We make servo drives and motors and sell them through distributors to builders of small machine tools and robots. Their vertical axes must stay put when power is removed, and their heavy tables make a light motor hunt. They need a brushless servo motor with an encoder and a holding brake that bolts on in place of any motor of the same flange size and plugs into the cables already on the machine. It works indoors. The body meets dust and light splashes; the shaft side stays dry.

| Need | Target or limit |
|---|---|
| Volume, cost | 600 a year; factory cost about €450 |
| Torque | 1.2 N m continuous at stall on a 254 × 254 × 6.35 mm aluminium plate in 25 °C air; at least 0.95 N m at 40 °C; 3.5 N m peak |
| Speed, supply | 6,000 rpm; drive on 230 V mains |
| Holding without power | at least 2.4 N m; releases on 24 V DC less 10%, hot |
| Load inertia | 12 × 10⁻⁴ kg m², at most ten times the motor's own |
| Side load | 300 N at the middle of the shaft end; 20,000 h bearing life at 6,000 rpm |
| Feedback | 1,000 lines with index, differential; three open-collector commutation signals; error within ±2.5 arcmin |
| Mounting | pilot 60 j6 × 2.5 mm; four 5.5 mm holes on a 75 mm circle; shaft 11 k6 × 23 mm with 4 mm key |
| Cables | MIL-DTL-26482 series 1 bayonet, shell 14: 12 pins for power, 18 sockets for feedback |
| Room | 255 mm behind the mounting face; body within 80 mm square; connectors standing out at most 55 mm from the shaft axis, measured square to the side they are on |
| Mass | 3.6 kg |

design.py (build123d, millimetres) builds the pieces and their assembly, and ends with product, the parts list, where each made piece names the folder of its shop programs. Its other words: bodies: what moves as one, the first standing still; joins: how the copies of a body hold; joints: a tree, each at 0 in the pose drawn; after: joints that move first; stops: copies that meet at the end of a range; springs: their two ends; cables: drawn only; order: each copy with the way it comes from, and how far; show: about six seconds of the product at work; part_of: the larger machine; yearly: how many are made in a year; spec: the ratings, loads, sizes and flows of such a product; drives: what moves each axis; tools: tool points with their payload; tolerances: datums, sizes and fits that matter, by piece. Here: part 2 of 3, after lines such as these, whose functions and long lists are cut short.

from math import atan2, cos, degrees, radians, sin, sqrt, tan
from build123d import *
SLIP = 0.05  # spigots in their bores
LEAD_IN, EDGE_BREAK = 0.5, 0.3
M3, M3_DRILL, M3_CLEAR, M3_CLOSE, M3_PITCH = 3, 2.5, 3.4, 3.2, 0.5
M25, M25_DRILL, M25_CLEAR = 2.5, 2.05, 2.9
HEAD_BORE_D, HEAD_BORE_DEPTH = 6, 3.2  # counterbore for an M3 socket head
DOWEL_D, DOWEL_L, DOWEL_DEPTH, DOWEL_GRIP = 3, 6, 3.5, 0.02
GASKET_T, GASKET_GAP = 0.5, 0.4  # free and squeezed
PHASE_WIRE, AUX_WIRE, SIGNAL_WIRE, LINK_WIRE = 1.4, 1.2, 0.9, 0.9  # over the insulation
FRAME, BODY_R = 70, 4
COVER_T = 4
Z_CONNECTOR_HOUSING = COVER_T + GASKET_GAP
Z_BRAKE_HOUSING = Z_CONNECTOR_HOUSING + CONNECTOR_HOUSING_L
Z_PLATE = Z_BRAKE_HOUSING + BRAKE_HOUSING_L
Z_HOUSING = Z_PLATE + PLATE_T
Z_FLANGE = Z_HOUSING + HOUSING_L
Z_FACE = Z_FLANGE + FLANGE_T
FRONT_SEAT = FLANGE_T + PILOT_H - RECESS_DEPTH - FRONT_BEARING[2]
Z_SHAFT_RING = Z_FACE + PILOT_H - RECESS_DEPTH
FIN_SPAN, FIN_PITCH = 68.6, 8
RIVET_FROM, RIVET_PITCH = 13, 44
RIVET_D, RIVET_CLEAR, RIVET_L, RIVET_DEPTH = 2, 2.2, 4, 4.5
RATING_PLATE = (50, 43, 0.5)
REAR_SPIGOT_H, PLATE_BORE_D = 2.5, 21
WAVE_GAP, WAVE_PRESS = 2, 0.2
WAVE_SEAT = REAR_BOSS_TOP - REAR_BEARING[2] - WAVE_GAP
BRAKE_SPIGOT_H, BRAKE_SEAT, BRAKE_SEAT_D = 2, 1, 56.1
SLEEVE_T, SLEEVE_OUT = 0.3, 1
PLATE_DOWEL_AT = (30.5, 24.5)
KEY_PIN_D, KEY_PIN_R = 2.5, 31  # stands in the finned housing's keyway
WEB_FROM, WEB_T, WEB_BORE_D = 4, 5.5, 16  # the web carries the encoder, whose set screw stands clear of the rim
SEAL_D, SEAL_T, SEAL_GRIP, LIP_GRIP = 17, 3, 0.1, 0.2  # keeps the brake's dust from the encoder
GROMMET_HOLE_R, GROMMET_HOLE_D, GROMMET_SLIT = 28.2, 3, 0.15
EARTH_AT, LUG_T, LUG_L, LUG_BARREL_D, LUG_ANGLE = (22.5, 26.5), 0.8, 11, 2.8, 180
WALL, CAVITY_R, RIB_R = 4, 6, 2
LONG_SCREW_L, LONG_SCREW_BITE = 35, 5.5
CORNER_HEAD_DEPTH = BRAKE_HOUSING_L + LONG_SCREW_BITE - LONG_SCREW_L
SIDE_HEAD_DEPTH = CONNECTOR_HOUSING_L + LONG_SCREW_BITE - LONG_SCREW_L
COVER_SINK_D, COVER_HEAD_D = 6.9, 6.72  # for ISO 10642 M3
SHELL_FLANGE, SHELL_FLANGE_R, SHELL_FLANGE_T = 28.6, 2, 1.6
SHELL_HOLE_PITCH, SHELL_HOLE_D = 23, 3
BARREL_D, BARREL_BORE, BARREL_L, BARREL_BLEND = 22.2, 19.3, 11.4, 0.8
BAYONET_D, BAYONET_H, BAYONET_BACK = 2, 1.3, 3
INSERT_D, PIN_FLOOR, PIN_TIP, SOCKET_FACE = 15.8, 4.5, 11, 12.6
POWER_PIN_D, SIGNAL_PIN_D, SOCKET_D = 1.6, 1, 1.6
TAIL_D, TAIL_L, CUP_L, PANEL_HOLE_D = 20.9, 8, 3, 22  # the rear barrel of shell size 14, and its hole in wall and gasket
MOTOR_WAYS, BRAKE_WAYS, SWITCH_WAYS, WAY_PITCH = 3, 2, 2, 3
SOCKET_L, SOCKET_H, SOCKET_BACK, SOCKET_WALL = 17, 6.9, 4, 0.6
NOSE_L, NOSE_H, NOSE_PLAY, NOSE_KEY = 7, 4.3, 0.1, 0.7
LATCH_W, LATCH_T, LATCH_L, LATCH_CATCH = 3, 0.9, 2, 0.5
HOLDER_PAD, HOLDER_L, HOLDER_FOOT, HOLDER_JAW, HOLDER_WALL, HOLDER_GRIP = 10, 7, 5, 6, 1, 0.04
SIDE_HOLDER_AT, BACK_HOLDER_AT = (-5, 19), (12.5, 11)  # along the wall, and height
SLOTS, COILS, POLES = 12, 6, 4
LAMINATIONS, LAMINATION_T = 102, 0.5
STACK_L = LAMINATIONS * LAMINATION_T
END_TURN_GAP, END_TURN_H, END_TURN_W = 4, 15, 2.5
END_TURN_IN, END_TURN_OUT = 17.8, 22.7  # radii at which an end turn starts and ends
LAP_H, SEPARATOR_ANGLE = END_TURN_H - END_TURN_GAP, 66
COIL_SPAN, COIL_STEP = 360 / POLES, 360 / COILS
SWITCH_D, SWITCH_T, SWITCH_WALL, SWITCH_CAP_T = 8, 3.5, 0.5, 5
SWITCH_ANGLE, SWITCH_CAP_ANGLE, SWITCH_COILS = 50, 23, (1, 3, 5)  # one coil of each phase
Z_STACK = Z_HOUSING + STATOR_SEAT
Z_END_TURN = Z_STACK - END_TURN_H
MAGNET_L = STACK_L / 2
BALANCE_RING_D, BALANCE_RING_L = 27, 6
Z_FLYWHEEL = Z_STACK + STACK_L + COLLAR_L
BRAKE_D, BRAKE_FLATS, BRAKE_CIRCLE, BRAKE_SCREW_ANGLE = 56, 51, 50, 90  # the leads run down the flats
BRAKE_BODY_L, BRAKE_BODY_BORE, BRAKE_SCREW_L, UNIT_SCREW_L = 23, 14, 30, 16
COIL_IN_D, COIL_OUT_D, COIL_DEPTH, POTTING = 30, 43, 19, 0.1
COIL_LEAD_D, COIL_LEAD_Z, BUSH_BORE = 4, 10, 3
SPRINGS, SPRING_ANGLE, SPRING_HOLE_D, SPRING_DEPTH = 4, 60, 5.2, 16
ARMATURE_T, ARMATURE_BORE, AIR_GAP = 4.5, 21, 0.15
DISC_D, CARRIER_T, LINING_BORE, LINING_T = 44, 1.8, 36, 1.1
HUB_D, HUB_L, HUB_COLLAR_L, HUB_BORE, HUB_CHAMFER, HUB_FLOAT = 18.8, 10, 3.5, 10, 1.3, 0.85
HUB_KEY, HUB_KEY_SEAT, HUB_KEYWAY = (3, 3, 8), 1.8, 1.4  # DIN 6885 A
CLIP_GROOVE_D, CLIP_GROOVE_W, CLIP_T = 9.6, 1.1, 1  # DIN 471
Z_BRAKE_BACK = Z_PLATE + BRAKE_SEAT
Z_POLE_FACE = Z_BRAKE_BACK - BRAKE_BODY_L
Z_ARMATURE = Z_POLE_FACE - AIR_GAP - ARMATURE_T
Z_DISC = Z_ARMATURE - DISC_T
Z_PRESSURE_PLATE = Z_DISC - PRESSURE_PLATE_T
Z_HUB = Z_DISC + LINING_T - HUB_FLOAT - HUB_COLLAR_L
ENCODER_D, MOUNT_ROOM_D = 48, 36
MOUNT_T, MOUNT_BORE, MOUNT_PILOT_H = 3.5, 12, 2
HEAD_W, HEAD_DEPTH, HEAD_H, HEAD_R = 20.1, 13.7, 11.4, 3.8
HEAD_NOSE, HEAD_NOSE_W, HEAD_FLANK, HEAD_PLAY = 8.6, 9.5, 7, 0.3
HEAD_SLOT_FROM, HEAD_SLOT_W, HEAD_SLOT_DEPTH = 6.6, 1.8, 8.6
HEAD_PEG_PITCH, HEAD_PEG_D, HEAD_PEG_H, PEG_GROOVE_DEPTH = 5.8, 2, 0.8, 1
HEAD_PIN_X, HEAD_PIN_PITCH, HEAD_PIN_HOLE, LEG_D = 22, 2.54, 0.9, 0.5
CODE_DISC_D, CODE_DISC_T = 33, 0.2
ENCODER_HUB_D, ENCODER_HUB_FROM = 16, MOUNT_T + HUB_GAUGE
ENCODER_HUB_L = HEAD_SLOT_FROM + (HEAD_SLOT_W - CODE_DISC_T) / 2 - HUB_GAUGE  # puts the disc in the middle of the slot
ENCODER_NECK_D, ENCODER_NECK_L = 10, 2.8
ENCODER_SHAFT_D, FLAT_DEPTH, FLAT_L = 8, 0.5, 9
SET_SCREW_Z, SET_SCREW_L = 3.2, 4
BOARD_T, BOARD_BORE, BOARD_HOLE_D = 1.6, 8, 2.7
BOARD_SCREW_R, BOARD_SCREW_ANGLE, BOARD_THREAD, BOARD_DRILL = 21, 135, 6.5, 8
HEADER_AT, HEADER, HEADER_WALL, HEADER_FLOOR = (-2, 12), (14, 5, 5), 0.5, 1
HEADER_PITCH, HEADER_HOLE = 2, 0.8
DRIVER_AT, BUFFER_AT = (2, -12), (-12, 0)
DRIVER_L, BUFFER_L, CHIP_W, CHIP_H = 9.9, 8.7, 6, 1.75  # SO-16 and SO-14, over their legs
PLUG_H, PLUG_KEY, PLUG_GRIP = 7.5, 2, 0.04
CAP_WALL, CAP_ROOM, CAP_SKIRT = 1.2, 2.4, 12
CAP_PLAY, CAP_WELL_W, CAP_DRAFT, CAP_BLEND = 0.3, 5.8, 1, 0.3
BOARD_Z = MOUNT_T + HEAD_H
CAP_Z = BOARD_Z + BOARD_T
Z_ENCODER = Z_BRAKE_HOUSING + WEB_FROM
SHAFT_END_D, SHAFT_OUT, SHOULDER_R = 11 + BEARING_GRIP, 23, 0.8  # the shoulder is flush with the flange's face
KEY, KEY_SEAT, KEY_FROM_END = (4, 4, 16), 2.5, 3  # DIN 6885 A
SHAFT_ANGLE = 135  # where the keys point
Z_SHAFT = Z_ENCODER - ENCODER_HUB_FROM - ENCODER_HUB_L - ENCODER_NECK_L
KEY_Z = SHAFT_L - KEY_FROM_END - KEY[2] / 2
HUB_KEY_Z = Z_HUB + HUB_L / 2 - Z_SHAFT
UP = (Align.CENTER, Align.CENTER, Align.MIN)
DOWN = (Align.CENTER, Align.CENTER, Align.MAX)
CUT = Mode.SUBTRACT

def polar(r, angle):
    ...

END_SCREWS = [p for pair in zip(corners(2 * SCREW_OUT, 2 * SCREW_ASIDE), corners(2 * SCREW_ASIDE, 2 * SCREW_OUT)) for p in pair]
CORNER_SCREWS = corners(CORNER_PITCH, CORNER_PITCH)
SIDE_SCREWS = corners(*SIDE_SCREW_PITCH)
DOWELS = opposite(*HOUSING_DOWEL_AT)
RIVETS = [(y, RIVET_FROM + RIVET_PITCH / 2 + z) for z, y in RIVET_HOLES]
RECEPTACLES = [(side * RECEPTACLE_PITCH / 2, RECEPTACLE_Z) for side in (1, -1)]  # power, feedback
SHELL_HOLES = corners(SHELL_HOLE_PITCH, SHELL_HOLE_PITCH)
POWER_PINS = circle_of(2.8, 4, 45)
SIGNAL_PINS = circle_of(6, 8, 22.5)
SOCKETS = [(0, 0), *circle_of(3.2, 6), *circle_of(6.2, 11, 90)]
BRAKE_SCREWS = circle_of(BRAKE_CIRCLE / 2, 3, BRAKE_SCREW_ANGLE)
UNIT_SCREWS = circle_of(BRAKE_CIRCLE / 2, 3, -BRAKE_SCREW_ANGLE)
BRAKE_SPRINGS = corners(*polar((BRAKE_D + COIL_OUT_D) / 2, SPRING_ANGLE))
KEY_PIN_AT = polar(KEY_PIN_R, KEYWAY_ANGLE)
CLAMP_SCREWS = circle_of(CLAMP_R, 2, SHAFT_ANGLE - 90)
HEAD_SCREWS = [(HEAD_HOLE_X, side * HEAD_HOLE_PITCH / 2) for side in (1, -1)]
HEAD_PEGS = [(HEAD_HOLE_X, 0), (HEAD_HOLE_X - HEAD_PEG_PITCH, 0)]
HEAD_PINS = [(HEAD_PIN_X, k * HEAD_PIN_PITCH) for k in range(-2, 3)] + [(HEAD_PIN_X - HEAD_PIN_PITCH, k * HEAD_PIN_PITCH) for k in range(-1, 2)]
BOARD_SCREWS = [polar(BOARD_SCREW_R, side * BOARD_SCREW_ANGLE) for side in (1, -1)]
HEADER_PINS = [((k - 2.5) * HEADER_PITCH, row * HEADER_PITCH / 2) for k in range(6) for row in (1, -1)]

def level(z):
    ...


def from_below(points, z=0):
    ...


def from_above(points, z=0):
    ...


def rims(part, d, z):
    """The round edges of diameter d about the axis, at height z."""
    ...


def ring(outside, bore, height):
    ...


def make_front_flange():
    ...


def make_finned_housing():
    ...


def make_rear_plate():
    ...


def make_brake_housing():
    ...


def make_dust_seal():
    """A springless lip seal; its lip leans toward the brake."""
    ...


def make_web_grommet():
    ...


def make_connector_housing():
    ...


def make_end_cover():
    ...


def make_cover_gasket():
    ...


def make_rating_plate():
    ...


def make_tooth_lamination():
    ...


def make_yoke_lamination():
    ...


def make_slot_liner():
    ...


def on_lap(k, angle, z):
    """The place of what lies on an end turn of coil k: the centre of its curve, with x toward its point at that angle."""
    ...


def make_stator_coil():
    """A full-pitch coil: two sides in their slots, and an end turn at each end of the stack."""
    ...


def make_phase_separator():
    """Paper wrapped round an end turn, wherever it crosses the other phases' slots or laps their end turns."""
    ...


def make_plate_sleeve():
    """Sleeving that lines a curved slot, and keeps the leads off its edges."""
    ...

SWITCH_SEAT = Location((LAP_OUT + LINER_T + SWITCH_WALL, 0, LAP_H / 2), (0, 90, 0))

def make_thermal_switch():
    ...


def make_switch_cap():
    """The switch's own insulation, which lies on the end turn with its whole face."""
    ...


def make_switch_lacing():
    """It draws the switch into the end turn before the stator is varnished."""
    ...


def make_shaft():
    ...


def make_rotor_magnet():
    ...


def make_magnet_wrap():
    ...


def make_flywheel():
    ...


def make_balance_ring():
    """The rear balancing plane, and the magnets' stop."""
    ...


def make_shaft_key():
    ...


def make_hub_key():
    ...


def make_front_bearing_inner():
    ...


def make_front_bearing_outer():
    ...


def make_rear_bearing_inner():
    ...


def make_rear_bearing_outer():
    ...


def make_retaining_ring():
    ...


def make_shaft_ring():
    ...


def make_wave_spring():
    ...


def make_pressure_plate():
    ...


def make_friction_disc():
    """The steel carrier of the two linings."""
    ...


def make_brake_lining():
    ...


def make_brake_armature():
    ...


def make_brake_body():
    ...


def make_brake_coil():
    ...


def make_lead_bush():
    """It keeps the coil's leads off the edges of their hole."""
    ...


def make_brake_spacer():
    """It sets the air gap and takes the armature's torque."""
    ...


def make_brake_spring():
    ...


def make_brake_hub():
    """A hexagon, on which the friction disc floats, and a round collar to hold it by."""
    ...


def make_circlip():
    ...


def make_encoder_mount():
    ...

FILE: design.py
def make_encoder_hub():
    with BuildPart() as hub:
        Cylinder(ENCODER_HUB_D / 2, ENCODER_HUB_L, align=UP)
        Cylinder((ENCODER_NECK_D - SLIP) / 2, ENCODER_HUB_L + ENCODER_NECK_L, align=UP)
        Hole(ENCODER_SHAFT_D / 2)
        chamfer(rims(hub, ENCODER_SHAFT_D, 0) + rims(hub, ENCODER_HUB_D, 0) + rims(hub, ENCODER_NECK_D - SLIP, ENCODER_HUB_L + ENCODER_NECK_L), EDGE_BREAK)
        with BuildSketch(Plane.YZ):
            with Locations((0, SET_SCREW_Z)):
                Circle(M3 / 2)
        extrude(amount=ENCODER_HUB_D, mode=CUT)
    return hub.part


def make_code_disc():
    return ring(CODE_DISC_D, ENCODER_NECK_D, CODE_DISC_T)


def make_read_head():
    back, flank = HEAD_NOSE + HEAD_DEPTH, HEAD_NOSE + HEAD_FLANK
    half = [(HEAD_NOSE, HEAD_NOSE_W / 2), (flank, HEAD_W / 2), (back, HEAD_W / 2)]
    with BuildPart() as head:
        with BuildSketch() as plan:
            Polygon(*[(x, -y) for x, y in half], *reversed(half), align=None)
            fillet(plan.vertices().group_by(Axis.X)[-1], HEAD_R)
            with Locations(HEAD_SCREWS):
                Circle(BOARD_HOLE_D / 2, mode=CUT)
        extrude(amount=HEAD_H)
        with Locations((HEAD_NOSE, 0, HEAD_SLOT_FROM)):
            Box(HEAD_SLOT_DEPTH, HEAD_W, HEAD_SLOT_W, align=(Align.MIN, Align.CENTER, Align.MIN), mode=CUT)
        chamfer(head.edges().filter_by(Axis.Y).group_by(Axis.X)[0].sort_by(Axis.Z)[1:3], LEAD_IN)
        with Locations(HEAD_PEGS):
            Cylinder((HEAD_PEG_D - SLIP) / 2, HEAD_PEG_H, align=DOWN)
        with Locations(from_above(HEAD_PINS, HEAD_H)):
            Cylinder(LEG_D / 2, 2 * BOARD_T, align=UP)
    return head.part


def make_encoder_board():
    with BuildPart() as board:
        with BuildSketch():
            Circle(ENCODER_D / 2)
            Circle(BOARD_BORE / 2, mode=CUT)
            with Locations(HEAD_SCREWS + BOARD_SCREWS):
                Circle(BOARD_HOLE_D / 2, mode=CUT)
            with Locations(HEAD_PINS):
                Circle(HEAD_PIN_HOLE / 2, mode=CUT)
            with Locations(HEADER_AT):
                with Locations(HEADER_PINS):
                    Circle(HEADER_HOLE / 2, mode=CUT)
        extrude(amount=BOARD_T)
    return board.part


def make_encoder_header():
    length, width, height = HEADER
    with BuildPart() as header:
        Box(length, width, height, align=UP)
        with Locations((0, 0, HEADER_FLOOR)):
            Box(length - 2 * HEADER_WALL, width - 2 * HEADER_WALL, height, align=UP, mode=CUT)
            with Locations((0, width / 2)):
                Box(PLUG_KEY + 0.2, 2 * HEADER_WALL, height, align=UP, mode=CUT)  # keyway
        with Locations(HEADER_PINS):
            Cylinder(LEG_D / 2, BOARD_T + 1, align=DOWN)
    return header.part


def board_chip(length):
    with BuildPart() as chip:
        Box(length, CHIP_W, CHIP_H, align=UP)
    return chip.part


def make_line_driver():
    return board_chip(DRIVER_L)


def make_signal_buffer():
    return board_chip(BUFFER_L)


def make_encoder_plug():
    length, width, _ = HEADER
    with BuildPart() as plug:
        with Locations((0, 0, HEADER_FLOOR)):
            Box(length - 2 * HEADER_WALL + PLUG_GRIP, width - 2 * HEADER_WALL + PLUG_GRIP, PLUG_H - HEADER_FLOOR, align=UP)
            with Locations((0, width / 2 - HEADER_WALL)):
                Box(PLUG_KEY, 2 * HEADER_WALL, PLUG_H - HEADER_FLOOR, align=UP)  # key
    return plug.part


def cap_form(r, z_from, z_to):
    """A cone with the mould's draft, whose radius at the board's face is r."""
    slope = tan(radians(CAP_DRAFT))
    with BuildPart(mode=Mode.PRIVATE) as form:
        with Locations((0, 0, z_from)):
            Cone(r - slope * z_from, r - slope * z_to, z_to - z_from, align=UP)
    return form.part


def cap_wells(width):
    with BuildSketch(mode=Mode.PRIVATE) as wells:
        with PolarLocations(BOARD_SCREW_R + width, 2, -BOARD_SCREW_ANGLE, 2 * BOARD_SCREW_ANGLE, endpoint=True):
            SlotCenterToCenter(2 * width, width)
    return wells.sketch


def cap_outside():
    with BuildPart(mode=Mode.PRIVATE) as outside:
        add(cap_form(ENCODER_D / 2 + CAP_PLAY + CAP_WALL, -CAP_SKIRT, CAP_ROOM + CAP_WALL))
        fillet(outside.edges().group_by(Axis.Z)[-1], 1.5 * CAP_WALL)
        with BuildPart(mode=CUT) as wells:
            extrude(Pos(Z=CAP_WALL) * cap_wells(CAP_WELL_W), CAP_ROOM)
            fillet(wells.edges().group_by(Axis.Z)[0], CAP_BLEND)
    return outside.part


def cap_inside():
    """The room under the cap, with the windows for the centring tool, the screws and the plug."""
    with BuildPart(mode=Mode.PRIVATE) as room:
        add(cap_form(ENCODER_D / 2 + CAP_PLAY, -CAP_SKIRT, CAP_ROOM))
        fillet(room.edges().group_by(Axis.Z)[-1], CAP_WALL / 2)
        with BuildPart(mode=CUT) as bosses:
            extrude(cap_wells(CAP_WELL_W + 2 * CAP_WALL), CAP_ROOM + CAP_WALL)
            fillet(bosses.edges().group_by(Axis.Z)[0], CAP_BLEND + CAP_WALL)
        fillet(room.edges(Select.NEW), CAP_BLEND)
        with BuildSketch():
            Circle(BOARD_BORE / 2)
            with Locations(HEADER_AT):
                RectangleRounded(HEADER[0] + 1, HEADER[1] + 1, CAP_WALL / 2)
        extrude(amount=CAP_ROOM + CAP_WALL)
        with Locations(BOARD_SCREWS):
            Cylinder(M25_CLEAR / 2, CAP_WALL, align=UP)
    return room.part


def make_encoder_cap():
    with BuildPart() as cap:
        add(cap_outside())
        add(cap_inside(), mode=CUT)
    return cap.part


# ---------------------------------------------------------------- receptacles and small parts


def shell_flange(bore):
    with BuildSketch(mode=Mode.PRIVATE) as flange:
        RectangleRounded(SHELL_FLANGE, SHELL_FLANGE, SHELL_FLANGE_R)
        Circle(bore / 2, mode=CUT)
        with Locations(SHELL_HOLES):
            Circle(SHELL_HOLE_D / 2, mode=CUT)
    return flange.sketch


def make_receptacle_shell():
    front = SHELL_FLANGE_T + BARREL_L
    with BuildPart() as shell:
        extrude(shell_flange(INSERT_D), SHELL_FLANGE_T)
        Cylinder(BARREL_D / 2, front, align=UP)
        fillet(rims(shell, BARREL_D, SHELL_FLANGE_T), BARREL_BLEND)
        Cylinder(TAIL_D / 2, TAIL_L, align=DOWN)
        with Locations((0, 0, front - BAYONET_BACK)):
            with PolarLocations(BARREL_D / 2, 3, 30):
                Cylinder(BAYONET_D / 2, 2 * BAYONET_H, rotation=(0, 90, 0))
        with Locations((0, 0, front)):
            CounterBoreHole(INSERT_D / 2, BARREL_BORE / 2, front - PIN_FLOOR)
        chamfer(rims(shell, BARREL_D, front), EDGE_BREAK)
        with Locations((0, BARREL_BORE / 2, PIN_FLOOR)):
            Box(2.6, 1.2, BARREL_L, align=UP, mode=CUT)  # master keyway
    return shell.part


def insert(face, *contacts):
    with BuildPart() as block:
        with BuildSketch(level(-TAIL_L)):
            Circle(INSERT_D / 2)
            for points, d in contacts:
                with Locations(points):
                    Circle(d / 2, mode=CUT)
        extrude(amount=TAIL_L + face)
    return block.part


def make_power_insert():
    return insert(PIN_FLOOR, (POWER_PINS, POWER_PIN_D), (SIGNAL_PINS, SIGNAL_PIN_D))


def make_feedback_insert():
    return insert(SOCKET_FACE, (SOCKETS, SOCKET_D))


def pin_contact(d):
    with BuildPart() as pin:
        with Locations((0, 0, -TAIL_L)):
            Cylinder(d / 2, TAIL_L + PIN_TIP, align=UP)
            Cylinder(d / 2 + 0.3, CUP_L, align=DOWN)  # solder cup
        fillet(pin.edges().group_by(Axis.Z)[-1], 0.4 * d)
    return pin.part


def make_power_pin():
    return pin_contact(POWER_PIN_D)


def make_signal_pin():
    return pin_contact(SIGNAL_PIN_D)


def make_socket_contact():
    with BuildPart() as socket:
        with Locations((0, 0, SOCKET_FACE - 1.5)):
            Cylinder(SOCKET_D / 2, SOCKET_FACE - 1.5 + TAIL_L + CUP_L, align=DOWN)
            Cylinder(SIGNAL_PIN_D / 2, PIN_TIP - PIN_FLOOR, align=DOWN, mode=CUT)
    return socket.part


def make_receptacle_gasket():
    with BuildPart() as gasket:
        extrude(shell_flange(PANEL_HOLE_D), GASKET_T)
    return gasket.part


def socket_width(ways):
    return ways * WAY_PITCH + 0.9


def plug_nose(ways, side, play):
    """The end view of a plug's nose. Its key lies on one side, so that no plug fits another's socket."""
    width = socket_width(ways) - 2 * SOCKET_WALL - NOSE_PLAY
    with BuildSketch(mode=Mode.PRIVATE) as nose:
        Rectangle(width + play, NOSE_H + play)
        with Locations((side * WAY_PITCH / 2, -NOSE_H / 2)):
            Rectangle(NOSE_KEY + play, 2 * NOSE_KEY + play)
    return Plane.YZ.offset(SOCKET_L - SOCKET_BACK) * nose.sketch


def lead_socket(ways, side):
    """Its mouth is toward +x, with the nib for the latch on top."""
    mouth, top = SOCKET_L - SOCKET_BACK, SOCKET_H / 2
    with BuildPart() as socket:
        with Locations((mouth, 0, 0)):
            Box(SOCKET_L, socket_width(ways), SOCKET_H, align=(Align.MAX, Align.CENTER, Align.CENTER))
        extrude(plug_nose(ways, side, NOSE_PLAY), NOSE_L, dir=(-1, 0, 0), mode=CUT)
        with BuildSketch(Plane.XZ):
            Polygon((mouth - LATCH_L, top), (mouth, top), (mouth - LATCH_L, top + LATCH_CATCH + NOSE_PLAY), align=None)
        extrude(amount=LATCH_W / 2, both=True)
    return socket.part


def lead_plug(ways, side):
    mouth, top = SOCKET_L - SOCKET_BACK, SOCKET_H / 2 + NOSE_PLAY
    back, hook, arm = mouth + NOSE_L, mouth - LATCH_L - NOSE_PLAY, top + LATCH_CATCH + NOSE_PLAY
    with BuildPart() as plug:
        with Locations((mouth, 0, 0)):
            Box(NOSE_L, socket_width(ways), NOSE_H + 2 * NOSE_KEY, align=(Align.MIN, Align.CENTER, Align.CENTER))
        extrude(plug_nose(ways, side, 0), NOSE_L - NOSE_PLAY, dir=(-1, 0, 0))
        with BuildSketch(Plane.XZ):
            Polygon((back, 0), (back, arm + LATCH_T), (hook - LATCH_L, arm + LATCH_T), (hook - LATCH_L, arm), (hook - LATCH_L / 2, top), (hook, top), (hook, arm),
                    (back - LATCH_T, arm), (back - LATCH_T, 0), align=None)
        extrude(amount=LATCH_W / 2, both=True)
    return plug.part


def make_motor_socket():
    return lead_socket(MOTOR_WAYS, 1)


def make_motor_plug():
    return lead_plug(MOTOR_WAYS, 1)


def make_brake_socket():
    return lead_socket(BRAKE_WAYS, 1)


def make_brake_plug():
    return lead_plug(BRAKE_WAYS, 1)


def make_switch_socket():
    return lead_socket(SWITCH_WAYS, -1)


def make_switch_plug():
    return lead_plug(SWITCH_WAYS, -1)


def make_socket_clip():
    with BuildPart() as clip:
        Box(HOLDER_PAD, HOLDER_PAD, HOLDER_WALL, align=UP)
        Box(HOLDER_L, SOCKET_H + 2 * HOLDER_WALL, HOLDER_FOOT + HOLDER_JAW, align=UP)
        with Locations((0, 0, HOLDER_FOOT)):
            Box(HOLDER_L, SOCKET_H - HOLDER_GRIP, HOLDER_JAW, align=UP, mode=CUT)
        chamfer(clip.edges().filter_by(Axis.X).group_by(Axis.Z)[-1].sort_by(Axis.Y)[1:3], LEAD_IN)
    return clip.part


def make_earth_lug():
    with BuildPart() as lug:
        with BuildSketch():
            Circle(2.75)
            Rectangle(LUG_L, 2.4, align=(Align.MIN, Align.CENTER))
            Circle(M3_CLOSE / 2, mode=CUT)
            with PolarLocations(M3_CLOSE / 2, 6, 30):
                Rectangle(0.8, 0.5, mode=CUT)  # between the locking teeth
        extrude(amount=LUG_T)
        with BuildSketch(Plane.YZ.offset(LUG_L)):
            with Locations((0, LUG_BARREL_D / 2)):
                Circle(LUG_BARREL_D / 2 - 0.1)
        extrude(amount=-LUG_L / 2)
    return lug.part


def hex_key(af, depth):
    with BuildPart(mode=Mode.PRIVATE) as key:
        with BuildSketch():
            RegularPolygon(af / 2, 6, major_radius=False)
        extrude(amount=-depth)
    return key.part


def socket_screw(d, length):
    head_d, af = {M3: (5.5, 2.5), M25: (4.5, 2)}[d]
    with BuildPart() as screw:
        Cylinder(head_d / 2, d, align=UP)
        Cylinder(d / 2, length, align=DOWN)
        chamfer(rims(screw, head_d, d) + rims(screw, d, -length), d / 10)
        with Locations((0, 0, d)):
            add(hex_key(af, 0.55 * d), mode=CUT)
    return screw.part


def pan_screw(length):
    head_d, head_h = 5, 2.1  # M2.5
    with BuildPart() as screw:
        Cylinder(head_d / 2, head_h, align=UP)
        Cylinder(M25 / 2, length, align=DOWN)
        fillet(rims(screw, head_d, head_h), 1.1)
        chamfer(rims(screw, M25, -length), EDGE_BREAK)
        with Locations((0, 0, head_h)):
            with PolarLocations(0, 2, 0, 180):
                Box(2.6, 0.6, 1.2, align=DOWN, mode=CUT)
    return screw.part


def make_unit_screw():
    head_d, head_h = 5.7, 1.65  # M3
    with BuildPart() as screw:
        Cylinder(head_d / 2, head_h, align=UP)
        Cylinder(M3 / 2, UNIT_SCREW_L, align=DOWN)
        fillet(rims(screw, head_d, head_h), 1.4)
        chamfer(rims(screw, M3, -UNIT_SCREW_L), EDGE_BREAK)
        with Locations((0, 0, head_h)):
            add(hex_key(2, 1.1), mode=CUT)
    return screw.part


def make_cover_screw():
    head_d, length = COVER_HEAD_D, 10
    with BuildPart() as screw:
        Cone(M3 / 2, head_d / 2, (head_d - M3) / 2, align=DOWN)
        Cylinder(M3 / 2, length, align=DOWN)
        chamfer(rims(screw, M3, -length), EDGE_BREAK)
        add(hex_key(2, 1.3), mode=CUT)
    return screw.part


def make_set_screw():
    with BuildPart() as screw:
        Cylinder(M3 / 2, SET_SCREW_L, align=DOWN)
        chamfer(rims(screw, M3, -SET_SCREW_L), EDGE_BREAK)
        add(hex_key(1.5, 1.5), mode=CUT)
    return screw.part


def dowel_pin(d):
    with BuildPart() as dowel:
        Cylinder(d / 2, DOWEL_L, align=UP)
        chamfer(dowel.edges().filter_by(GeomType.CIRCLE), EDGE_BREAK)
    return dowel.part


def make_dowel():
    return dowel_pin(DOWEL_D)


def make_key_pin():
    return dowel_pin(KEY_PIN_D)


def make_drive_rivet():
    with BuildPart() as rivet:
        Cylinder(1.75, 1.3, align=UP)
        fillet(rivet.edges().group_by(Axis.Z)[-1], 1.2)
        Cylinder(RIVET_D / 2, RIVET_L, align=DOWN)
    return rivet.part


# ---------------------------------------------------------------- places

ROTOR = Rot(Z=SHAFT_ANGLE)
ENCODER = Pos(Z=Z_ENCODER) * ROTOR * Rot(X=180)
ENCODER_HUB = ENCODER * Pos(Z=ENCODER_HUB_FROM)
HEADER_PLACE = ENCODER * Pos(*HEADER_AT, CAP_Z)
POWER, FEEDBACK = (Location((x, -FRAME / 2 - GASKET_GAP, Z_CONNECTOR_HOUSING + z), (90, 0, 0)) for x, z in RECEPTACLES)
LUG = Pos(*EARTH_AT, Z_BRAKE_HOUSING) * Rot(Z=LUG_ANGLE) * Rot(X=180)
SWITCHES = [on_lap(k, SWITCH_ANGLE, Z_END_TURN) for k in SWITCH_COILS]
BRAKE = Pos(Z=Z_BRAKE_BACK) * Rot(Y=180)
HOLDERS = [*(Plane((side * (FRAME / 2 - WALL), *SIDE_HOLDER_AT), x_dir=(0, 1, 0), z_dir=(-side, 0, 0)) for side in (1, -1)),
           Plane((BACK_HOLDER_AT[0], FRAME / 2 - WALL, BACK_HOLDER_AT[1]), x_dir=(-1, 0, 0), z_dir=(0, -1, 0))]
MOTOR_PAIR, SWITCH_PAIR, BRAKE_PAIR = (Plane(wall.offset(HOLDER_FOOT + socket_width(ways) / 2).origin, x_dir=wall.x_dir, z_dir=(0, 0, -1)).location
                                       for wall, ways in zip(HOLDERS, (MOTOR_WAYS, SWITCH_WAYS, BRAKE_WAYS)))  # latches toward the cover
SQUEEZE = (GASKET_T - GASKET_GAP) / 2

if __name__ == "__main__":
    tooth, yoke, magnet = make_tooth_lamination(), make_yoke_lamination(), make_rotor_magnet()
    liner, coil, separator = make_slot_liner(), make_stator_coil(), make_phase_separator()
    shell, shell_gasket, dowel, rivet = make_receptacle_shell(), make_receptacle_gasket(), make_dowel(), make_drive_rivet()
    power_pin, signal_pin, socket = make_power_pin(), make_signal_pin(), make_socket_contact()
    spacer, spring, cover_screw = make_brake_spacer(), make_brake_spring(), make_cover_screw()
    plate_sleeve, grommet, socket_clip = make_plate_sleeve(), make_web_grommet(), make_socket_clip()
    switch, switch_cap, lacing = make_thermal_switch(), make_switch_cap(), make_switch_lacing()
    lining, unit_screw = make_brake_lining(), make_unit_screw()
    flange_screw, plate_screw, long_screw, brake_screw = (socket_screw(M3, length) for length in (16, 10, LONG_SCREW_L, BRAKE_SCREW_L))
    shell_screw, clamp_screw, head_screw, cap_screw = socket_screw(M25, 6), socket_screw(M25, 8), pan_screw(16), pan_screw(8)
    assembly = Compound(children=[
        Pos(Z=Z_HOUSING) * make_finned_housing(),  # Finned housing-1
        Pos(Z=Z_FLANGE) * make_front_flange(),  # Front flange-1
        *[place * flange_screw for place in from_above(END_SCREWS, Z_FACE - HEAD_BORE_DEPTH)],  # Flange screw
        Pos(Z=Z_PLATE) * make_rear_plate(),  # Rear plate-1
        *[place * plate_screw for place in from_below(END_SCREWS, Z_PLATE + HEAD_BORE_DEPTH)],  # Plate screw
        Pos(*KEY_PIN_AT, Z_HOUSING - DOWEL_DEPTH) * make_key_pin(),  # Key pin-1
        Pos(Z=Z_BRAKE_HOUSING) * make_brake_housing(),  # Brake housing-1
        Pos(Z=Z_ENCODER + WEB_T - SEAL_T) * make_dust_seal(),  # Dust seal-1
        Pos(Z=Z_CONNECTOR_HOUSING) * make_connector_housing(),  # Connector housing-1
        *[place * dowel for place in from_above([PLATE_DOWEL_AT], Z_PLATE + DOWEL_DEPTH - DOWEL_L) + from_above(DOWELS, Z_BRAKE_HOUSING + DOWEL_DEPTH - DOWEL_L)],  # Dowel
        *[place * long_screw for place in from_below(CORNER_SCREWS, Z_BRAKE_HOUSING + CORNER_HEAD_DEPTH)],  # Long screw
        *[place * long_screw for place in from_below(SIDE_SCREWS, Z_CONNECTOR_HOUSING + SIDE_HEAD_DEPTH)],  # Long screw
        Pos(Z=COVER_T - SQUEEZE) * make_cover_gasket(),  # Cover gasket-1
        Location() * make_end_cover(),  # End cover-1
        *[place * cover_screw for place in from_below(CORNER_SCREWS, (COVER_SINK_D - COVER_HEAD_D) / 2)],  # Cover screw
        Location((-FIN_SPAN / 2, 0, Z_HOUSING + RIVET_FROM + RIVET_PITCH / 2), (0, -90, 0)) * make_rating_plate(),  # Rating plate-1
        *[Location((-FIN_SPAN / 2 - RATING_PLATE[2], y, Z_HOUSING + z), (0, -90, 0)) * rivet for y, z in RIVETS],  # Drive rivet
        *[Pos(Z=Z_STACK + k * LAMINATION_T) * tooth for k in range(LAMINATIONS)],  # Tooth lamination
        *[Pos(Z=Z_STACK + k * LAMINATION_T) * yoke for k in range(LAMINATIONS)],  # Yoke lamination
        *[Pos(Z=Z_STACK) * Rot(Z=k * 360 / SLOTS) * liner for k in range(SLOTS)],  # Slot liner
        *[Pos(Z=Z_STACK) * Rot(Z=k * COIL_STEP) * coil for k in range(COILS)],  # Stator coil
        *[on_lap(k, COIL_SPAN / 2, z) * separator for z in (Z_END_TURN, Z_STACK + STACK_L + END_TURN_GAP) for k in range(COILS)],  # Phase separator
        *[place * SWITCH_SEAT * switch for place in SWITCHES],  # Thermal switch
        *[place * switch_cap for place in SWITCHES],  # Switch cap
        *[place * lacing for place in SWITCHES],  # Switch lacing
        *[Pos(Z=Z_PLATE + BRAKE_SEAT) * Rot(Z=angle) * plate_sleeve for angle in (0, 180)],  # Plate sleeve
        *[Pos(Z=Z_ENCODER) * Rot(Z=angle) * grommet for angle in (0, 180)],  # Web grommet
        ROTOR * Pos(Z=Z_SHAFT) * make_shaft(),  # Shaft-1
        ROTOR * Pos(SHAFT_END_D / 2 - KEY_SEAT, 0, Z_SHAFT + KEY_Z) * make_shaft_key(),  # Shaft key-1
        *[Pos(Z=Z_STACK + row * MAGNET_L) * Rot(Z=k * 360 / POLES) * magnet for row in (0, 1) for k in range(POLES)],  # Rotor magnet
        Pos(Z=Z_STACK) * make_magnet_wrap(),  # Magnet wrap-1
        Pos(Z=Z_FLYWHEEL) * make_flywheel(),  # Flywheel-1
        Pos(Z=Z_STACK - BALANCE_RING_L) * make_balance_ring(),  # Balance ring-1
        Pos(Z=Z_FLANGE + FRONT_SEAT) * make_front_bearing_inner(),  # Front bearing inner-1
        Pos(Z=Z_FLANGE + FRONT_SEAT) * make_front_bearing_outer(),  # Front bearing outer-1
        Pos(Z=Z_SHAFT_RING) * Rot(Z=SHAFT_ANGLE + 180) * make_retaining_ring(),  # Retaining ring-1
        ROTOR * Pos(Z=Z_SHAFT_RING) * make_shaft_ring(),  # Shaft ring-1
        Pos(Z=Z_PLATE + WAVE_SEAT + WAVE_GAP) * make_rear_bearing_inner(),  # Rear bearing inner-1
        Pos(Z=Z_PLATE + WAVE_SEAT + WAVE_GAP) * make_rear_bearing_outer(),  # Rear bearing outer-1
        Pos(Z=Z_PLATE + WAVE_SEAT) * make_wave_spring(),  # Wave spring-1
        ROTOR * Pos(HUB_BORE / 2 - HUB_KEY_SEAT, 0, Z_SHAFT + HUB_KEY_Z) * make_hub_key(),  # Hub key-1
        ROTOR * Pos(Z=Z_HUB) * make_brake_hub(),  # Brake hub-1
        ROTOR * Pos(Z=Z_HUB - CLIP_T) * make_circlip(),  # Circlip-1
        Pos(Z=Z_PRESSURE_PLATE) * make_pressure_plate(),  # Pressure plate-1
        ROTOR * Pos(Z=Z_DISC + LINING_T) * make_friction_disc(),  # Friction disc-1
        *[Pos(Z=z) * lining for z in (Z_DISC, Z_ARMATURE - LINING_T)],  # Brake lining
        Pos(Z=Z_ARMATURE) * make_brake_armature(),  # Brake armature-1
        *[place * spacer for place in from_above(UNIT_SCREWS, Z_DISC)],  # Brake spacer
        BRAKE * make_brake_body(),  # Brake body-1
        BRAKE * Pos(Z=BRAKE_BODY_L - COIL_DEPTH) * make_brake_coil(),  # Brake coil-1
        BRAKE * Location((BRAKE_FLATS / 2, 0, COIL_LEAD_Z), (0, -90, 0)) * make_lead_bush(),  # Lead bush-1
        *[place * spring for place in from_above(BRAKE_SPRINGS, Z_POLE_FACE - AIR_GAP)],  # Brake spring
        *[place * unit_screw for place in from_below(UNIT_SCREWS, Z_PRESSURE_PLATE)],  # Unit screw
        *[place * brake_screw for place in from_below(BRAKE_SCREWS, Z_POLE_FACE)],  # Brake screw
        ENCODER * make_encoder_mount(),  # Encoder mount-1
        *[place * clamp_screw for place in from_below(CLAMP_SCREWS, Z_ENCODER - MOUNT_T)],  # Mount screw
        ENCODER_HUB * make_encoder_hub(),  # Encoder hub-1
        ENCODER_HUB * Location((ENCODER_SHAFT_D / 2 - FLAT_DEPTH + SET_SCREW_L, 0, SET_SCREW_Z), (0, 90, 0)) * make_set_screw(),  # Set screw-1
        ENCODER_HUB * Pos(Z=ENCODER_HUB_L) * make_code_disc(),  # Code disc-1
        ENCODER * Pos(Z=MOUNT_T) * make_read_head(),  # Read head-1
        ENCODER * Pos(Z=BOARD_Z) * make_encoder_board(),  # Encoder board-1
        *[ENCODER * place * head_screw for place in from_above(HEAD_SCREWS, CAP_Z)],  # Head screw
        HEADER_PLACE * make_encoder_header(),  # Encoder header-1
        HEADER_PLACE * make_encoder_plug(),  # Encoder plug-1
        ENCODER * Pos(*DRIVER_AT, CAP_Z) * make_line_driver(),  # Line driver-1
        ENCODER * Pos(*BUFFER_AT, CAP_Z) * make_signal_buffer(),  # Signal buffer-1
        ENCODER * Pos(Z=CAP_Z) * make_encoder_cap(),  # Encoder cap-1
        *[ENCODER * place * cap_screw for place in from_above(BOARD_SCREWS, CAP_Z + CAP_WALL)],  # Cap screw
        *[wall.location * socket_clip for wall in HOLDERS],  # Socket clip
        MOTOR_PAIR * make_motor_socket(),  # Motor socket-1
        MOTOR_PAIR * make_motor_plug(),  # Motor plug-1
        SWITCH_PAIR * make_switch_socket(),  # Switch socket-1
        SWITCH_PAIR * make_switch_plug(),  # Switch plug-1
        BRAKE_PAIR * make_brake_socket(),  # Brake socket-1
        BRAKE_PAIR * make_brake_plug(),  # Brake plug-1
        LUG * make_earth_lug(),  # Earth lug-1

        LUG * Pos(Z=LUG_T) * socket_screw(M3, 6),  # Earth screw-1
        *[place * Pos(Z=SQUEEZE - GASKET_T) * shell_gasket for place in (POWER, FEEDBACK)],  # Receptacle gasket
        POWER * shell,  # Power receptacle-1
        POWER * make_power_insert(),  # Power insert-1
        *[POWER * place * power_pin for place in from_above(POWER_PINS)],  # Power pin
        *[POWER * place * signal_pin for place in from_above(SIGNAL_PINS)],  # Signal pin
        FEEDBACK * shell,  # Feedback receptacle-1
        FEEDBACK * make_feedback_insert(),  # Feedback insert-1
        *[FEEDBACK * place * socket for place in from_above(SOCKETS)],  # Socket contact
        *[side * place * shell_screw for side in (POWER, FEEDBACK) for place in from_above(SHELL_HOLES, SHELL_FLANGE_T)],  # Receptacle screw
    ])


# ---------------------------------------------------------------- wiring

LEAD_R = 27.2  # where the leads run down the brake's flats
BUNDLE_R = 0.82  # from the middle of a grommet's hole to each of its leads
Z_JUMPERS = Z_END_TURN - 6
DOWNWARD, UPWARD, OUTWARD = (0, 0, -1), (0, 0, 1), (0, -1, 0)


def spot(r, angle, z):
    return (*polar(r, angle), z)


def heading(angle, slope=0):
    return (*polar(1, angle), slope)


def wire(d, colour, *points):
    return {"d": d, "finish": f"{colour} plastic", "through": [["stator", [round(v, 2) for v in at], [round(v, 2) for v in way]] for at, way in points]}


def to_cup(receptacle, contact):
    """The straight way into a contact's solder cup."""
    return [((receptacle * Pos(*contact, -TAIL_L - CUP_L)).position, OUTWARD)]


def at_way(pair, x, across):
    """Where a lead meets a plug or a socket, on its way toward the receptacle."""
    return (pair * Pos(x, across * WAY_PITCH, 0)).position, -pair.x_axis.direction


def to_plug(pair, across):
    return at_way(pair, SOCKET_L - SOCKET_BACK + NOSE_L, across)


def through_plate(angle):
    return [(spot(LEAD_R, angle, z), DOWNWARD) for z in (Z_HOUSING + REAR_SPIGOT_H + SLEEVE_OUT - 1, Z_POLE_FACE)]


def through_web(side, angle):
    """Down through a grommet, and round the encoder's cap toward the back wall."""
    dx, dy = polar(BUNDLE_R, angle)
    down = [((side * (GROMMET_HOLE_R + dx), dy, z), DOWNWARD) for z in (Z_ENCODER + WEB_T, Z_ENCODER - 2)]
    turn = [((side * (27.2 + dx), 6.5 + dy, 37 + dy), (-0.2 * side, 0.8, -0.6)), ((side * (23.6 + dx), 15.5, 32 + dy), (-0.3 * side, 0.8, -0.5))]
    return down + turn


def coil_start(k):
    return spot(END_TURN_IN, COIL_STEP * k, Z_END_TURN)


def coil_finish(k):
    return spot(END_TURN_OUT, COIL_STEP * k + COIL_SPAN, Z_END_TURN)


def phase_lead(k, colour):
    """From the start of a coil down past the brake and the encoder, to the motor's plug."""
    across = [(spot(23.5, 22 * k, Z_END_TURN - 2.2), heading(-42 * k, -0.1))] if k else []
    loop = ((MOTOR_PAIR * Pos(28, k * WAY_PITCH / 2, -6)).position, DOWNWARD)
    return wire(PHASE_WIRE, colour, (coil_start(k), heading(-10 * k, -0.5)), *across, *through_plate(6 * k), *through_web(1, 120 - 120 * k), loop, to_plug(MOTOR_PAIR, k))


def link(start, end, r, angle, way):
    """A sleeved jumper under the end turns."""
    return wire(LINK_WIRE, "tan", (start, DOWNWARD), (spot(r, angle, Z_JUMPERS), heading(angle + 90 * way)), (end, UPWARD))


def brake_lead(side, colour):
    """Out through the bush in the brake's flat, and down to the brake's plug."""
    way = [((BRAKE * Pos(d / 2, 0.6 * side, COIL_LEAD_Z)).position, heading(180)) for d in (COIL_OUT_D, BRAKE_FLATS)]
    bow = ((BRAKE * Pos(BRAKE_FLATS / 2 + 4.5, 0.7 * side, COIL_LEAD_Z + 4.5)).position, DOWNWARD)
    loop = ((-18, 26 + side, 24), (0.6, 0.2, -1))
    return wire(AUX_WIRE, colour, *way, bow, *through_web(-1, 45 * side), loop, to_plug(BRAKE_PAIR, side / 2))


def at_switch(place, side, way):
    """Where a lead meets one side of a thermal switch, and where it leaves its cap, running round the stator the given way."""
    points = [((place * SWITCH_SEAT * Pos(0, side * (SWITCH_D / 2 + y), SWITCH_T / 2 + y * flare / 2)).position, way * (place.y_axis.direction + side * flare * place.x_axis.direction))
              for y, flare in ((0, 0), (2, 0.3 * (side < 0)))]
    return points[::side * way]


def switch_link(k):
    """From one switch to the next, outside the end turns."""
    first = SWITCH_COILS[k] * COIL_STEP + SWITCH_ANGLE
    round_by = [(spot(r, first + turn, Z_END_TURN + LAP_H / 2), heading(first + turn + 90 + bend)) for r, turn, bend in ((27, 35, 0), (27.5, 80, 0))]
    return wire(AUX_WIRE, "yellow", *at_switch(SWITCHES[k], 1, 1), *round_by, *at_switch(SWITCHES[(k + 1) % 3], -1, 1))


def switch_lead(side):
    """From an end of the chain of switches down past the brake and the encoder, to its plug."""
    over = (spot(27, 180 - 20 * side, Z_END_TURN + 2), heading(180 + 70 * side, -0.9))
    loop = ((SWITCH_PAIR * Pos(27, side * 0.8, -5)).position, DOWNWARD)
    return wire(AUX_WIRE, "yellow", *at_switch(SWITCHES[side < 0], side, side), over, *through_plate(180 - 9 * side), *through_web(-1, 135 * side), loop, to_plug(SWITCH_PAIR, side / 2))


def pigtail(d, colour, pair, across, receptacle, contact, *by):
    """From a socket to a solder cup. It is soldered on the bench, and the socket goes in through the receptacle's hole."""
    return wire(d, colour, at_way(pair, -SOCKET_BACK, across), *by, *to_cup(receptacle, contact))


def brake_pigtail(side, colour, contact):
    x, z = 23 + side, BACK_HOLDER_AT[1]
    return pigtail(AUX_WIRE, colour, BRAKE_PAIR, side / 2, POWER, contact, ((x, 16, z), OUTWARD), ((x - 3, -4, z), OUTWARD))


def encoder_lead(pin, colour, contact):
    start = (HEADER_PLACE * Pos(*pin, PLUG_H)).position
    cup = to_cup(FEEDBACK, contact)
    sag = (start + cup[0][0]) / 2
    return wire(SIGNAL_WIRE, colour, (start, DOWNWARD), ((sag.X, sag.Y + 5, sag.Z - 6), heading(230)), *cup)


def earth_lead(contact):
    """A pigtail with a ring lug, long enough for the lug to be held outside the housing."""
    start = (LUG * Pos(LUG_L, 0, LUG_BARREL_D / 2)).position
    return wire(PHASE_WIRE, "green", (start, heading(LUG_ANGLE)), ((5, 26.6, 37), DOWNWARD), ((3, 26, 27), DOWNWARD), ((3, 13, 14.5), (0, -1, -0.3)), ((9, -6, 15), (0.4, -1, 0.4)),
                *to_cup(POWER, contact))


PHASE_COLOURS = ("white", "red", "black")
ENCODER_COLOURS = ("red", "black", "white", "grey", "green", "blue", "orange", "brown", "violet", "tan", "pink", "red")


# ---------------------------------------------------------------- the product


def copies(name, count):
    return [f"{name}-{k + 1}" for k in range(count)]


def put(names, way=None, travel=0, **more):
    step = {"put": [names] if isinstance(names, str) else names, **more}
    return {**step, "from": list(way), "travel": travel} if way else step


def made(folder, material, finish, **more):
    return {"folder": folder, "material": material, "finish": finish, **more}


def bought(name, material, finish, grams, **more):
    return {"bought": name, "material": material, "finish": finish, "grams": grams, **more}


def screw(name, finish="blackened steel"):
    return {"bought": name, "finish": finish}


TEETH, YOKES = copies("Tooth lamination", LAMINATIONS), copies("Yoke lamination", LAMINATIONS)
LINERS, STATOR_COILS, MAGNETS = copies("Slot liner", SLOTS), copies("Stator coil", COILS), copies("Rotor magnet", 2 * POLES)
SEPARATORS = copies("Phase separator", 2 * COILS)
THERMAL_SWITCHES, SWITCH_CAPS, LACINGS = (copies(name, len(SWITCH_COILS)) for name in ("Thermal switch", "Switch cap", "Switch lacing"))
SOCKET_CLIPS, PAIRS = copies("Socket clip", len(HOLDERS)), ("Motor", "Switch", "Brake")
LONG_SCREWS = copies("Long screw", len(CORNER_SCREWS + SIDE_SCREWS))
POWER_UNIT = ["Power receptacle-1", "Power insert-1", *copies("Power pin", len(POWER_PINS)), *copies("Signal pin", len(SIGNAL_PINS))]
FEEDBACK_UNIT = ["Feedback receptacle-1", "Feedback insert-1", *copies("Socket contact", len(SOCKETS))]
POWER_NAME = "MS3112E14-12P bayonet receptacle connector, 600 V 13 A"
FEEDBACK_NAME = "MS3112E14-18S bayonet receptacle connector, 600 V 7.5 A"
SWITCH_NAME = "bimetal thermal switch, normally closed, 155 C, 250 V 2.5 A, in a cap of reinforced insulation, 4 kV"
BLACK, SHELL_GREY = "#1d232b paint", "#6b6a66 nickel"

product = {
    "name": "Brushless servo motor, 70 mm frame, with encoder and holding brake",
    "yearly": 600,
    "part_of": "servo axis of a machine tool or robot",
    "pieces": {
        "Finned housing": made("finned_housing", "aluminium 6063-T6", BLACK),
        "Front flange": made("front_flange", "aluminium 6061-T6", "#7f858b aluminium"),
        "Rear plate": made("rear_plate", "aluminium 6061-T6", BLACK),
        "Brake housing": made("brake_housing", "aluminium 6061-T6", BLACK),
        "Connector housing": made("connector_housing", "aluminium 6063-T6", BLACK),
        "End cover": made("end_cover", "aluminium 5052-H32", "#c79a1e paint"),
        "Cover gasket": made("cover_gasket", "rubber NBR", "black rubber"),
        "Rating plate": made("rating_plate", "aluminium 5052-H32", "#f2b705 paint"),
        "Tooth lamination": made("tooth_lamination", "electrical steel M400-50A", "steel"),
        "Yoke lamination": made("yoke_lamination", "electrical steel M400-50A", "steel"),
        "Shaft": made("shaft", "steel C45", "steel"),
        "Flywheel": made("flywheel", "alloy steel 42CrMo4", "blackened steel"),
        "Balance ring": made("balance_ring", "brass C360", "brass"),
        "Pressure plate": made("pressure_plate", "mild steel S235", "nickel"),
        "Friction disc": made("friction_disc", "stainless steel 304", "steel"),
        "Brake armature": made("brake_armature", "mild steel S235", "nickel"),
        "Brake body": made("brake_body", "mild steel S235", "zinc steel"),
        "Brake spacer": made("brake_spacer", "stainless steel 303", "steel"),
        "Brake spring": made("brake_spring", "spring steel", "steel"),
        "Brake hub": made("brake_hub", "steel C45", "blackened steel"),
        "Encoder mount": made("encoder_mount", "aluminium 6061-T6", "aluminium"),
        "Encoder hub": made("encoder_hub", "aluminium 6061-T6", "aluminium"),
        "Encoder board": made("encoder_board", "FR4", "green plastic"),
        "Encoder cap": made("encoder_cap", "PBT-GF30", "black plastic"),
        "Web grommet": made("web_grommet", "silicone", "#b5482f rubber"),
        "Slot liner": bought("aramid paper slot liner 0.2 mm, class H", "card", "#e8dcb5 plastic", 0.3),
        "Phase separator": bought("aramid paper tape 0.2 mm, class H", "card", "#e8dcb5 plastic", 0.1),
        "Plate sleeve": bought("silicone-coated glass sleeving 12 mm, 2.5 kV, class H", "fabric", "white plastic", 0.2),
        "Stator coil": bought("enamelled copper wire 0.63 mm, class H, 58 turns", "copper", "copper", 33),
        "Thermal switch": bought(SWITCH_NAME, "steel", "steel", 1),
        "Switch cap": bought(SWITCH_NAME, "silicone", "white plastic", 0.4),
        "Switch lacing": bought("glass lacing cord, class H", "fabric", "white plastic", 0.05),
        "Rotor magnet": bought("NdFeB N35UH arc magnet, R12 x R15 x 25.5, 78 degrees, radial", "NdFeB", "nickel", 10.5),
        "Magnet wrap": bought("aramid roving in epoxy", "fabric", "#d9b84a plastic", 1.4),
        "Shaft key": bought("parallel key DIN 6885 A 4x4x16", "steel", "steel", 1.9),
        "Hub key": bought("parallel key DIN 6885 A 3x3x8", "steel", "steel", 0.5),
        "Front bearing inner": {"bought": "BEARING 6202"},
        "Front bearing outer": {"bought": "BEARING 6202", "finish": "dark grey steel"},
        "Rear bearing inner": {"bought": "BEARING 6001"},
        "Rear bearing outer": {"bought": "BEARING 6001"},
        "Retaining ring": bought("internal retaining ring for a 35 bore, without lugs", "spring steel", "blackened steel", 2.3, flexible=True),
        "Shaft ring": bought("external retaining ring for a 15 shaft, 1 thick, without lugs", "spring steel", "steel", 0.8, flexible=True),
        "Dust seal": bought("springless shaft lip seal 10x17x3, FKM, greased", "rubber FKM", "black rubber", 0.8),
        "Circlip": bought("circlip DIN 471 10x1", "spring steel", "blackened steel", 0.4, flexible=True),
        "Wave spring": bought("wave spring for a 28 bearing bore, 2.8 free, 75 N at 2 mm", "spring steel", "steel", 0.8, flexible=True),
        "Brake lining": bought("resin-bonded brake lining ring 44x36x1.1, ground, friction 0.4 on steel", "friction lining", "#5a4632 plastic", 1.1),
        "Brake coil": bought("brake coil on its bobbin, 24 V 0.8 A, 30 ohm, 930 turns of 0.28, class H", "copper", "copper", 62),
        "Lead bush": bought("nylon insulating bush 4x3x4", "PA6", "white plastic", 0.03),
        "Code disc": bought("encoder code disc 33 mm, 1000 lines with index and three 4-pole commutation tracks", "stainless steel 304", "chrome", 1.2),
        "Read head": bought("optical encoder read head, A B Z and U V W, 5 V 100 mA, 100 C", "PBT-GF30", "black plastic", 3),
        "Encoder header": bought("keyed header connector, 2 x 6 ways at 2 mm, 105 C", "PA6-GF30", "black plastic", 0.5),
        "Line driver": bought("quad differential line driver, 5 V, SO-16, 125 C", "FR4", "black plastic", 0.15),
        "Signal buffer": bought("hex buffer with open-collector or open-drain outputs, 5 V, SO-14, 125 C", "FR4", "black plastic", 0.13),
        "Encoder plug": bought("keyed crimp plug, 2 x 6 ways at 2 mm, 105 C", "PA6-GF30", "white plastic", 0.6),
        "Motor socket": bought("latching crimp connector socket, 3 ways at 3 mm, 600 V 12.5 A, 105 C", "PA6 V0", "black plastic", 1.3),
        "Motor plug": bought("latching crimp connector plug, 3 ways at 3 mm, 600 V 12.5 A, 105 C", "PA6 V0", "black plastic", 1),
        "Brake socket": bought("latching crimp connector socket, 2 ways at 3 mm, key A, 5 A, 105 C", "PA6 V0", "black plastic", 0.9),
        "Brake plug": bought("latching crimp connector plug, 2 ways at 3 mm, key A, 5 A, 105 C", "PA6 V0", "black plastic", 0.7),
        "Switch socket": bought("latching crimp connector socket, 2 ways at 3 mm, key B, 5 A, 105 C", "PA6 V0", "white plastic", 0.9),
        "Switch plug": bought("latching crimp connector plug, 2 ways at 3 mm, key B, 5 A, 105 C", "PA6 V0", "white plastic", 0.7),
        "Socket clip": bought("stick-on nylon stand-off clip, 7 mm, 105 C", "PA6", "white plastic", 0.5),
        "Earth lug": bought("locking ring terminal M3 with inner teeth, 0.5 mm2", "copper", "tin", 0.4),
        "Power receptacle": bought(POWER_NAME, "aluminium", SHELL_GREY, 9, inside="black plastic"),
        "Power insert": bought(POWER_NAME, "rubber CR", "black plastic", 3),
        "Power pin": bought(POWER_NAME, "brass", "gold", 0.4),
        "Signal pin": bought(POWER_NAME, "brass", "gold", 0.15),
        "Feedback receptacle": bought(FEEDBACK_NAME, "aluminium", SHELL_GREY, 9),
        "Feedback insert": bought(FEEDBACK_NAME, "rubber CR", "#4d5a64 plastic", 4.5),
        "Socket contact": bought(FEEDBACK_NAME, "brass", "gold", 0.3),
        "Receptacle gasket": bought("flange gasket for shell size 14", "rubber NBR", "black rubber", 0.3),
        "Drive rivet": bought("round head grooved pin ISO 8746 2x4", "steel", "steel", 0.2),
        "Dowel": {"bought": "ISO2338 3x6"},
        "Key pin": {"bought": "ISO2338 2.5x6"},
        # All screws but the earth screw are set with threadlocker, and the housings' joints with a film of sealant
        "Flange screw": screw("ISO4762 M3x16"),
        "Plate screw": screw("ISO4762 M3x10"),
        "Brake screw": screw("ISO4762 M3x30"),
        "Unit screw": screw("ISO7380 M3x16"),
        "Long screw": screw("ISO4762 M3x35"),
        "Earth screw": screw("ISO4762 M3x6", "zinc steel"),
        "Cover screw": screw("ISO10642 M3x10"),
        "Receptacle screw": screw("ISO4762 M2.5x6"),
        "Mount screw": screw("ISO4762 M2.5x8"),
        "Head screw": screw("ISO7045 M2.5x16", "zinc steel"),
        "Cap screw": screw("ISO7045 M2.5x8", "zinc steel"),
        "Set screw": screw("ISO4026 M3x4"),
    },
    "bodies": {
        "stator": ["Finned housing-1"],
        "rotor": ["Shaft-1", "Shaft key-1", *MAGNETS, "Magnet wrap-1", "Flywheel-1", "Balance ring-1", "Front bearing inner-1", "Shaft ring-1", "Rear bearing inner-1",
                  "Hub key-1", "Brake hub-1", "Circlip-1", "Friction disc-1", *copies("Brake lining", 2), "Encoder hub-1", "Set screw-1", "Code disc-1"],
        "armature": ["Brake armature-1"],
    },
    "joins": [
        *[[a, b, "glue"] for stack in (TEETH, YOKES) for a, b in zip(stack, stack[1:])],  # bonding varnish
        *[[TEETH[k], YOKES[k], "press"] for k in (0, -1)],
        *[[YOKES[k], "Finned housing-1", "press"] for k in (0, -1)],  # shrunk in at 150 C, on a film of heat-curing class H epoxy that holds it in a hot housing
        *[[liner, TEETH[0], "glue"] for liner in LINERS],  # impregnating varnish
        *[[coil, LINERS[2 * k], "glue"] for k, coil in enumerate(STATOR_COILS)],
        *[[strip, coil, "glue"] for strip, coil in zip(SEPARATORS, 2 * STATOR_COILS)],
        *[[cap, SEPARATORS[k], "glue"] for cap, k in zip(SWITCH_CAPS, SWITCH_COILS)],
        *[[lacing, name, "tie"] for lacing, cap, k in zip(LACINGS, SWITCH_CAPS, SWITCH_COILS) for name in (cap, SEPARATORS[k])],
        *[[sleeve, "Rear plate-1", "glue"] for sleeve in copies("Plate sleeve", 2)],  # silicone, which holds the leads too
        *[[name, "Brake housing-1", "press"] for name in ("Dust seal-1", *copies("Web grommet", 2))],
        *[[magnet, "Shaft-1", "glue"] for magnet in MAGNETS],  # north and south by turns, in a jig that clocks them to the keyseats
        *[["Magnet wrap-1", magnet, "glue"] for magnet in MAGNETS],
        *[[name, "Shaft-1", "press"] for name in ("Flywheel-1", "Balance ring-1", "Front bearing inner-1", "Rear bearing inner-1", "Shaft key-1", "Hub key-1")],
        *[[name, "Shaft-1", "snap"] for name in ("Circlip-1", "Shaft ring-1")],
        ["Retaining ring-1", "Front flange-1", "snap"],
        *[[name, "Brake body-1", "glue"] for name in ("Brake coil-1", "Lead bush-1")],  # potting resin
        *[[lining, "Friction disc-1", "glue"] for lining in copies("Brake lining", 2)],  # hot-cured in a press, against a stop
        # The hub is clamped by its set screw on a mandrel like the shaft's end; the disc's track is centred on that under a microscope, within 0.002
        ["Code disc-1", "Encoder hub-1", "glue"],  # the same jig clocks its commutation tracks to the set screw
        *[[name, "Encoder board-1", "solder"] for name in ("Encoder header-1", "Line driver-1", "Signal buffer-1", "Read head-1")],
        ["Encoder plug-1", "Encoder header-1", "press"],
        *[[clip, "Connector housing-1", "glue"] for clip in SOCKET_CLIPS],
        *[[clip, f"{name} socket-1", "clamp"] for clip, name in zip(SOCKET_CLIPS, PAIRS)],
        *[[f"{name} plug-1", f"{name} socket-1", "snap"] for name in PAIRS],
        *[[name, "Rear plate-1", "press"] for name in ("Dowel-1", "Key pin-1")],
        *[[dowel, "Brake housing-1", "press"] for dowel in ("Dowel-2", "Dowel-3")],
        *[[rivet, "Finned housing-1", "press"] for rivet in copies("Drive rivet", len(RIVETS))],
    ],
    "joints": [
        {"name": "shaft", "type": "hinge", "on": "stator", "moves": "rotor", "at": [0, 0, Z_FACE], "axis": [0, 0, 1], "after": {"brake release": AIR_GAP}},
        {"name": "brake release", "type": "slide", "on": "stator", "moves": "armature", "at": [0, 0, Z_ARMATURE], "axis": [0, 0, 1], "range": [0, AIR_GAP]},
    ],
    "stops": [
        {"joint": "brake release", "at": 0, "between": ["Brake armature-1", "Brake lining-2"]},
        {"joint": "brake release", "at": AIR_GAP, "between": ["Brake armature-1", "Brake body-1"]},
    ],
    "springs": [{"copy": name, "from": ["stator", [x, y, Z_POLE_FACE + SPRING_DEPTH]], "to": ["armature", [x, y, Z_POLE_FACE - AIR_GAP]]}
                for name, (x, y) in zip(copies("Brake spring", SPRINGS), BRAKE_SPRINGS)],
    "drives": [{"joint": "shaft", "by": ["Stator coil-1", "Rotor magnet-1"], "rated": 1.2, "peak": 3.5, "speed": 36000, "brake": True}],
    "tools": [{"on": "Shaft-1", "at": [0, 0, Z_FACE + SHAFT_OUT], "payload_kg": 0}],
    # All rails come from the drive in its cabinet, and end at the two receptacles.
    #   Motor: inverter on a bus of 325 V DC from 230 V mains (340 V at most); 3.7 A rms give the rated torque, and 10.8 A rms the peak, which
    #     needs 240 V at 6000 rpm; size 16 power pins, the 3-way plug, and red, white and black 0.5 mm2 PTFE leads to coils in star.
    #     The drive has the fuse, trips on overcurrent, and cuts the peak back to the rated current after 11 s at most.
    #   Earth: the fourth size 16 pin, green lead to a locking lug on its own screw; the joint faces and countersinks are left bare.
    #   Brake: the drive's brake output, 24 V DC 0.8 A; two size 20 pins, the plug with key A, red and blue leads to the coil.
    #   Encoder and commutation: one rail of 5 V DC, 215 mA at most, on two pins; A, B, Z pairs to the drive's line receivers and three
    #     open-collector lines to its Hall inputs; twelve leads from the board's keyed plug to the feedback receptacle.
    #   Thermal switches: one on each phase, normally closed and in series, in the drive's enable loop; yellow double-insulated leads,
    #     and the plug with key B, to the feedback receptacle.
    #   Stop: the machine's stop circuit removes motor and brake power, and the springs apply the brake.
    "cables": [
        *[phase_lead(k, colour) for k, colour in zip((-1, 0, 1), PHASE_COLOURS)],
        *[pigtail(PHASE_WIRE, colour, MOTOR_PAIR, k, POWER, POWER_PINS[pin]) for k, colour, pin in zip((-1, 0, 1), PHASE_COLOURS, (2, 3, 0))],
        *[link(coil_finish(k), coil_start(k + 3), 22, COIL_STEP * k + 135, 1) for k in (-1, 0, 1)],  # each phase's two coils in series
        link(coil_finish(4), coil_finish(3), 24, 300, -1),  # the star point
        link(coil_finish(2), coil_finish(3), 26, 240, 1),
        earth_lead(POWER_PINS[1]),
        brake_lead(-1, "red"), brake_lead(1, "blue"), brake_pigtail(-1, "red", SIGNAL_PINS[5]), brake_pigtail(1, "blue", SIGNAL_PINS[6]),
        switch_link(1), switch_link(2), switch_lead(1), switch_lead(-1),
        *[pigtail(AUX_WIRE, "yellow", SWITCH_PAIR, side / 2, FEEDBACK, SOCKETS[contact]) for side, contact in ((-1, 10), (1, 11))],
        *[encoder_lead(pin, colour, contact) for pin, colour, contact in zip(HEADER_PINS, ENCODER_COLOURS, SOCKETS[:7] + SOCKETS[12:17])],
    ],
    "order": [
        put("Finned housing-1"),
        {"group": "yoke", "steps": [put(YOKES[0]), *[put(name, UPWARD, 5) for name in YOKES[1:]]]},  # both stacks are bonded on mandrels with blades in their slots
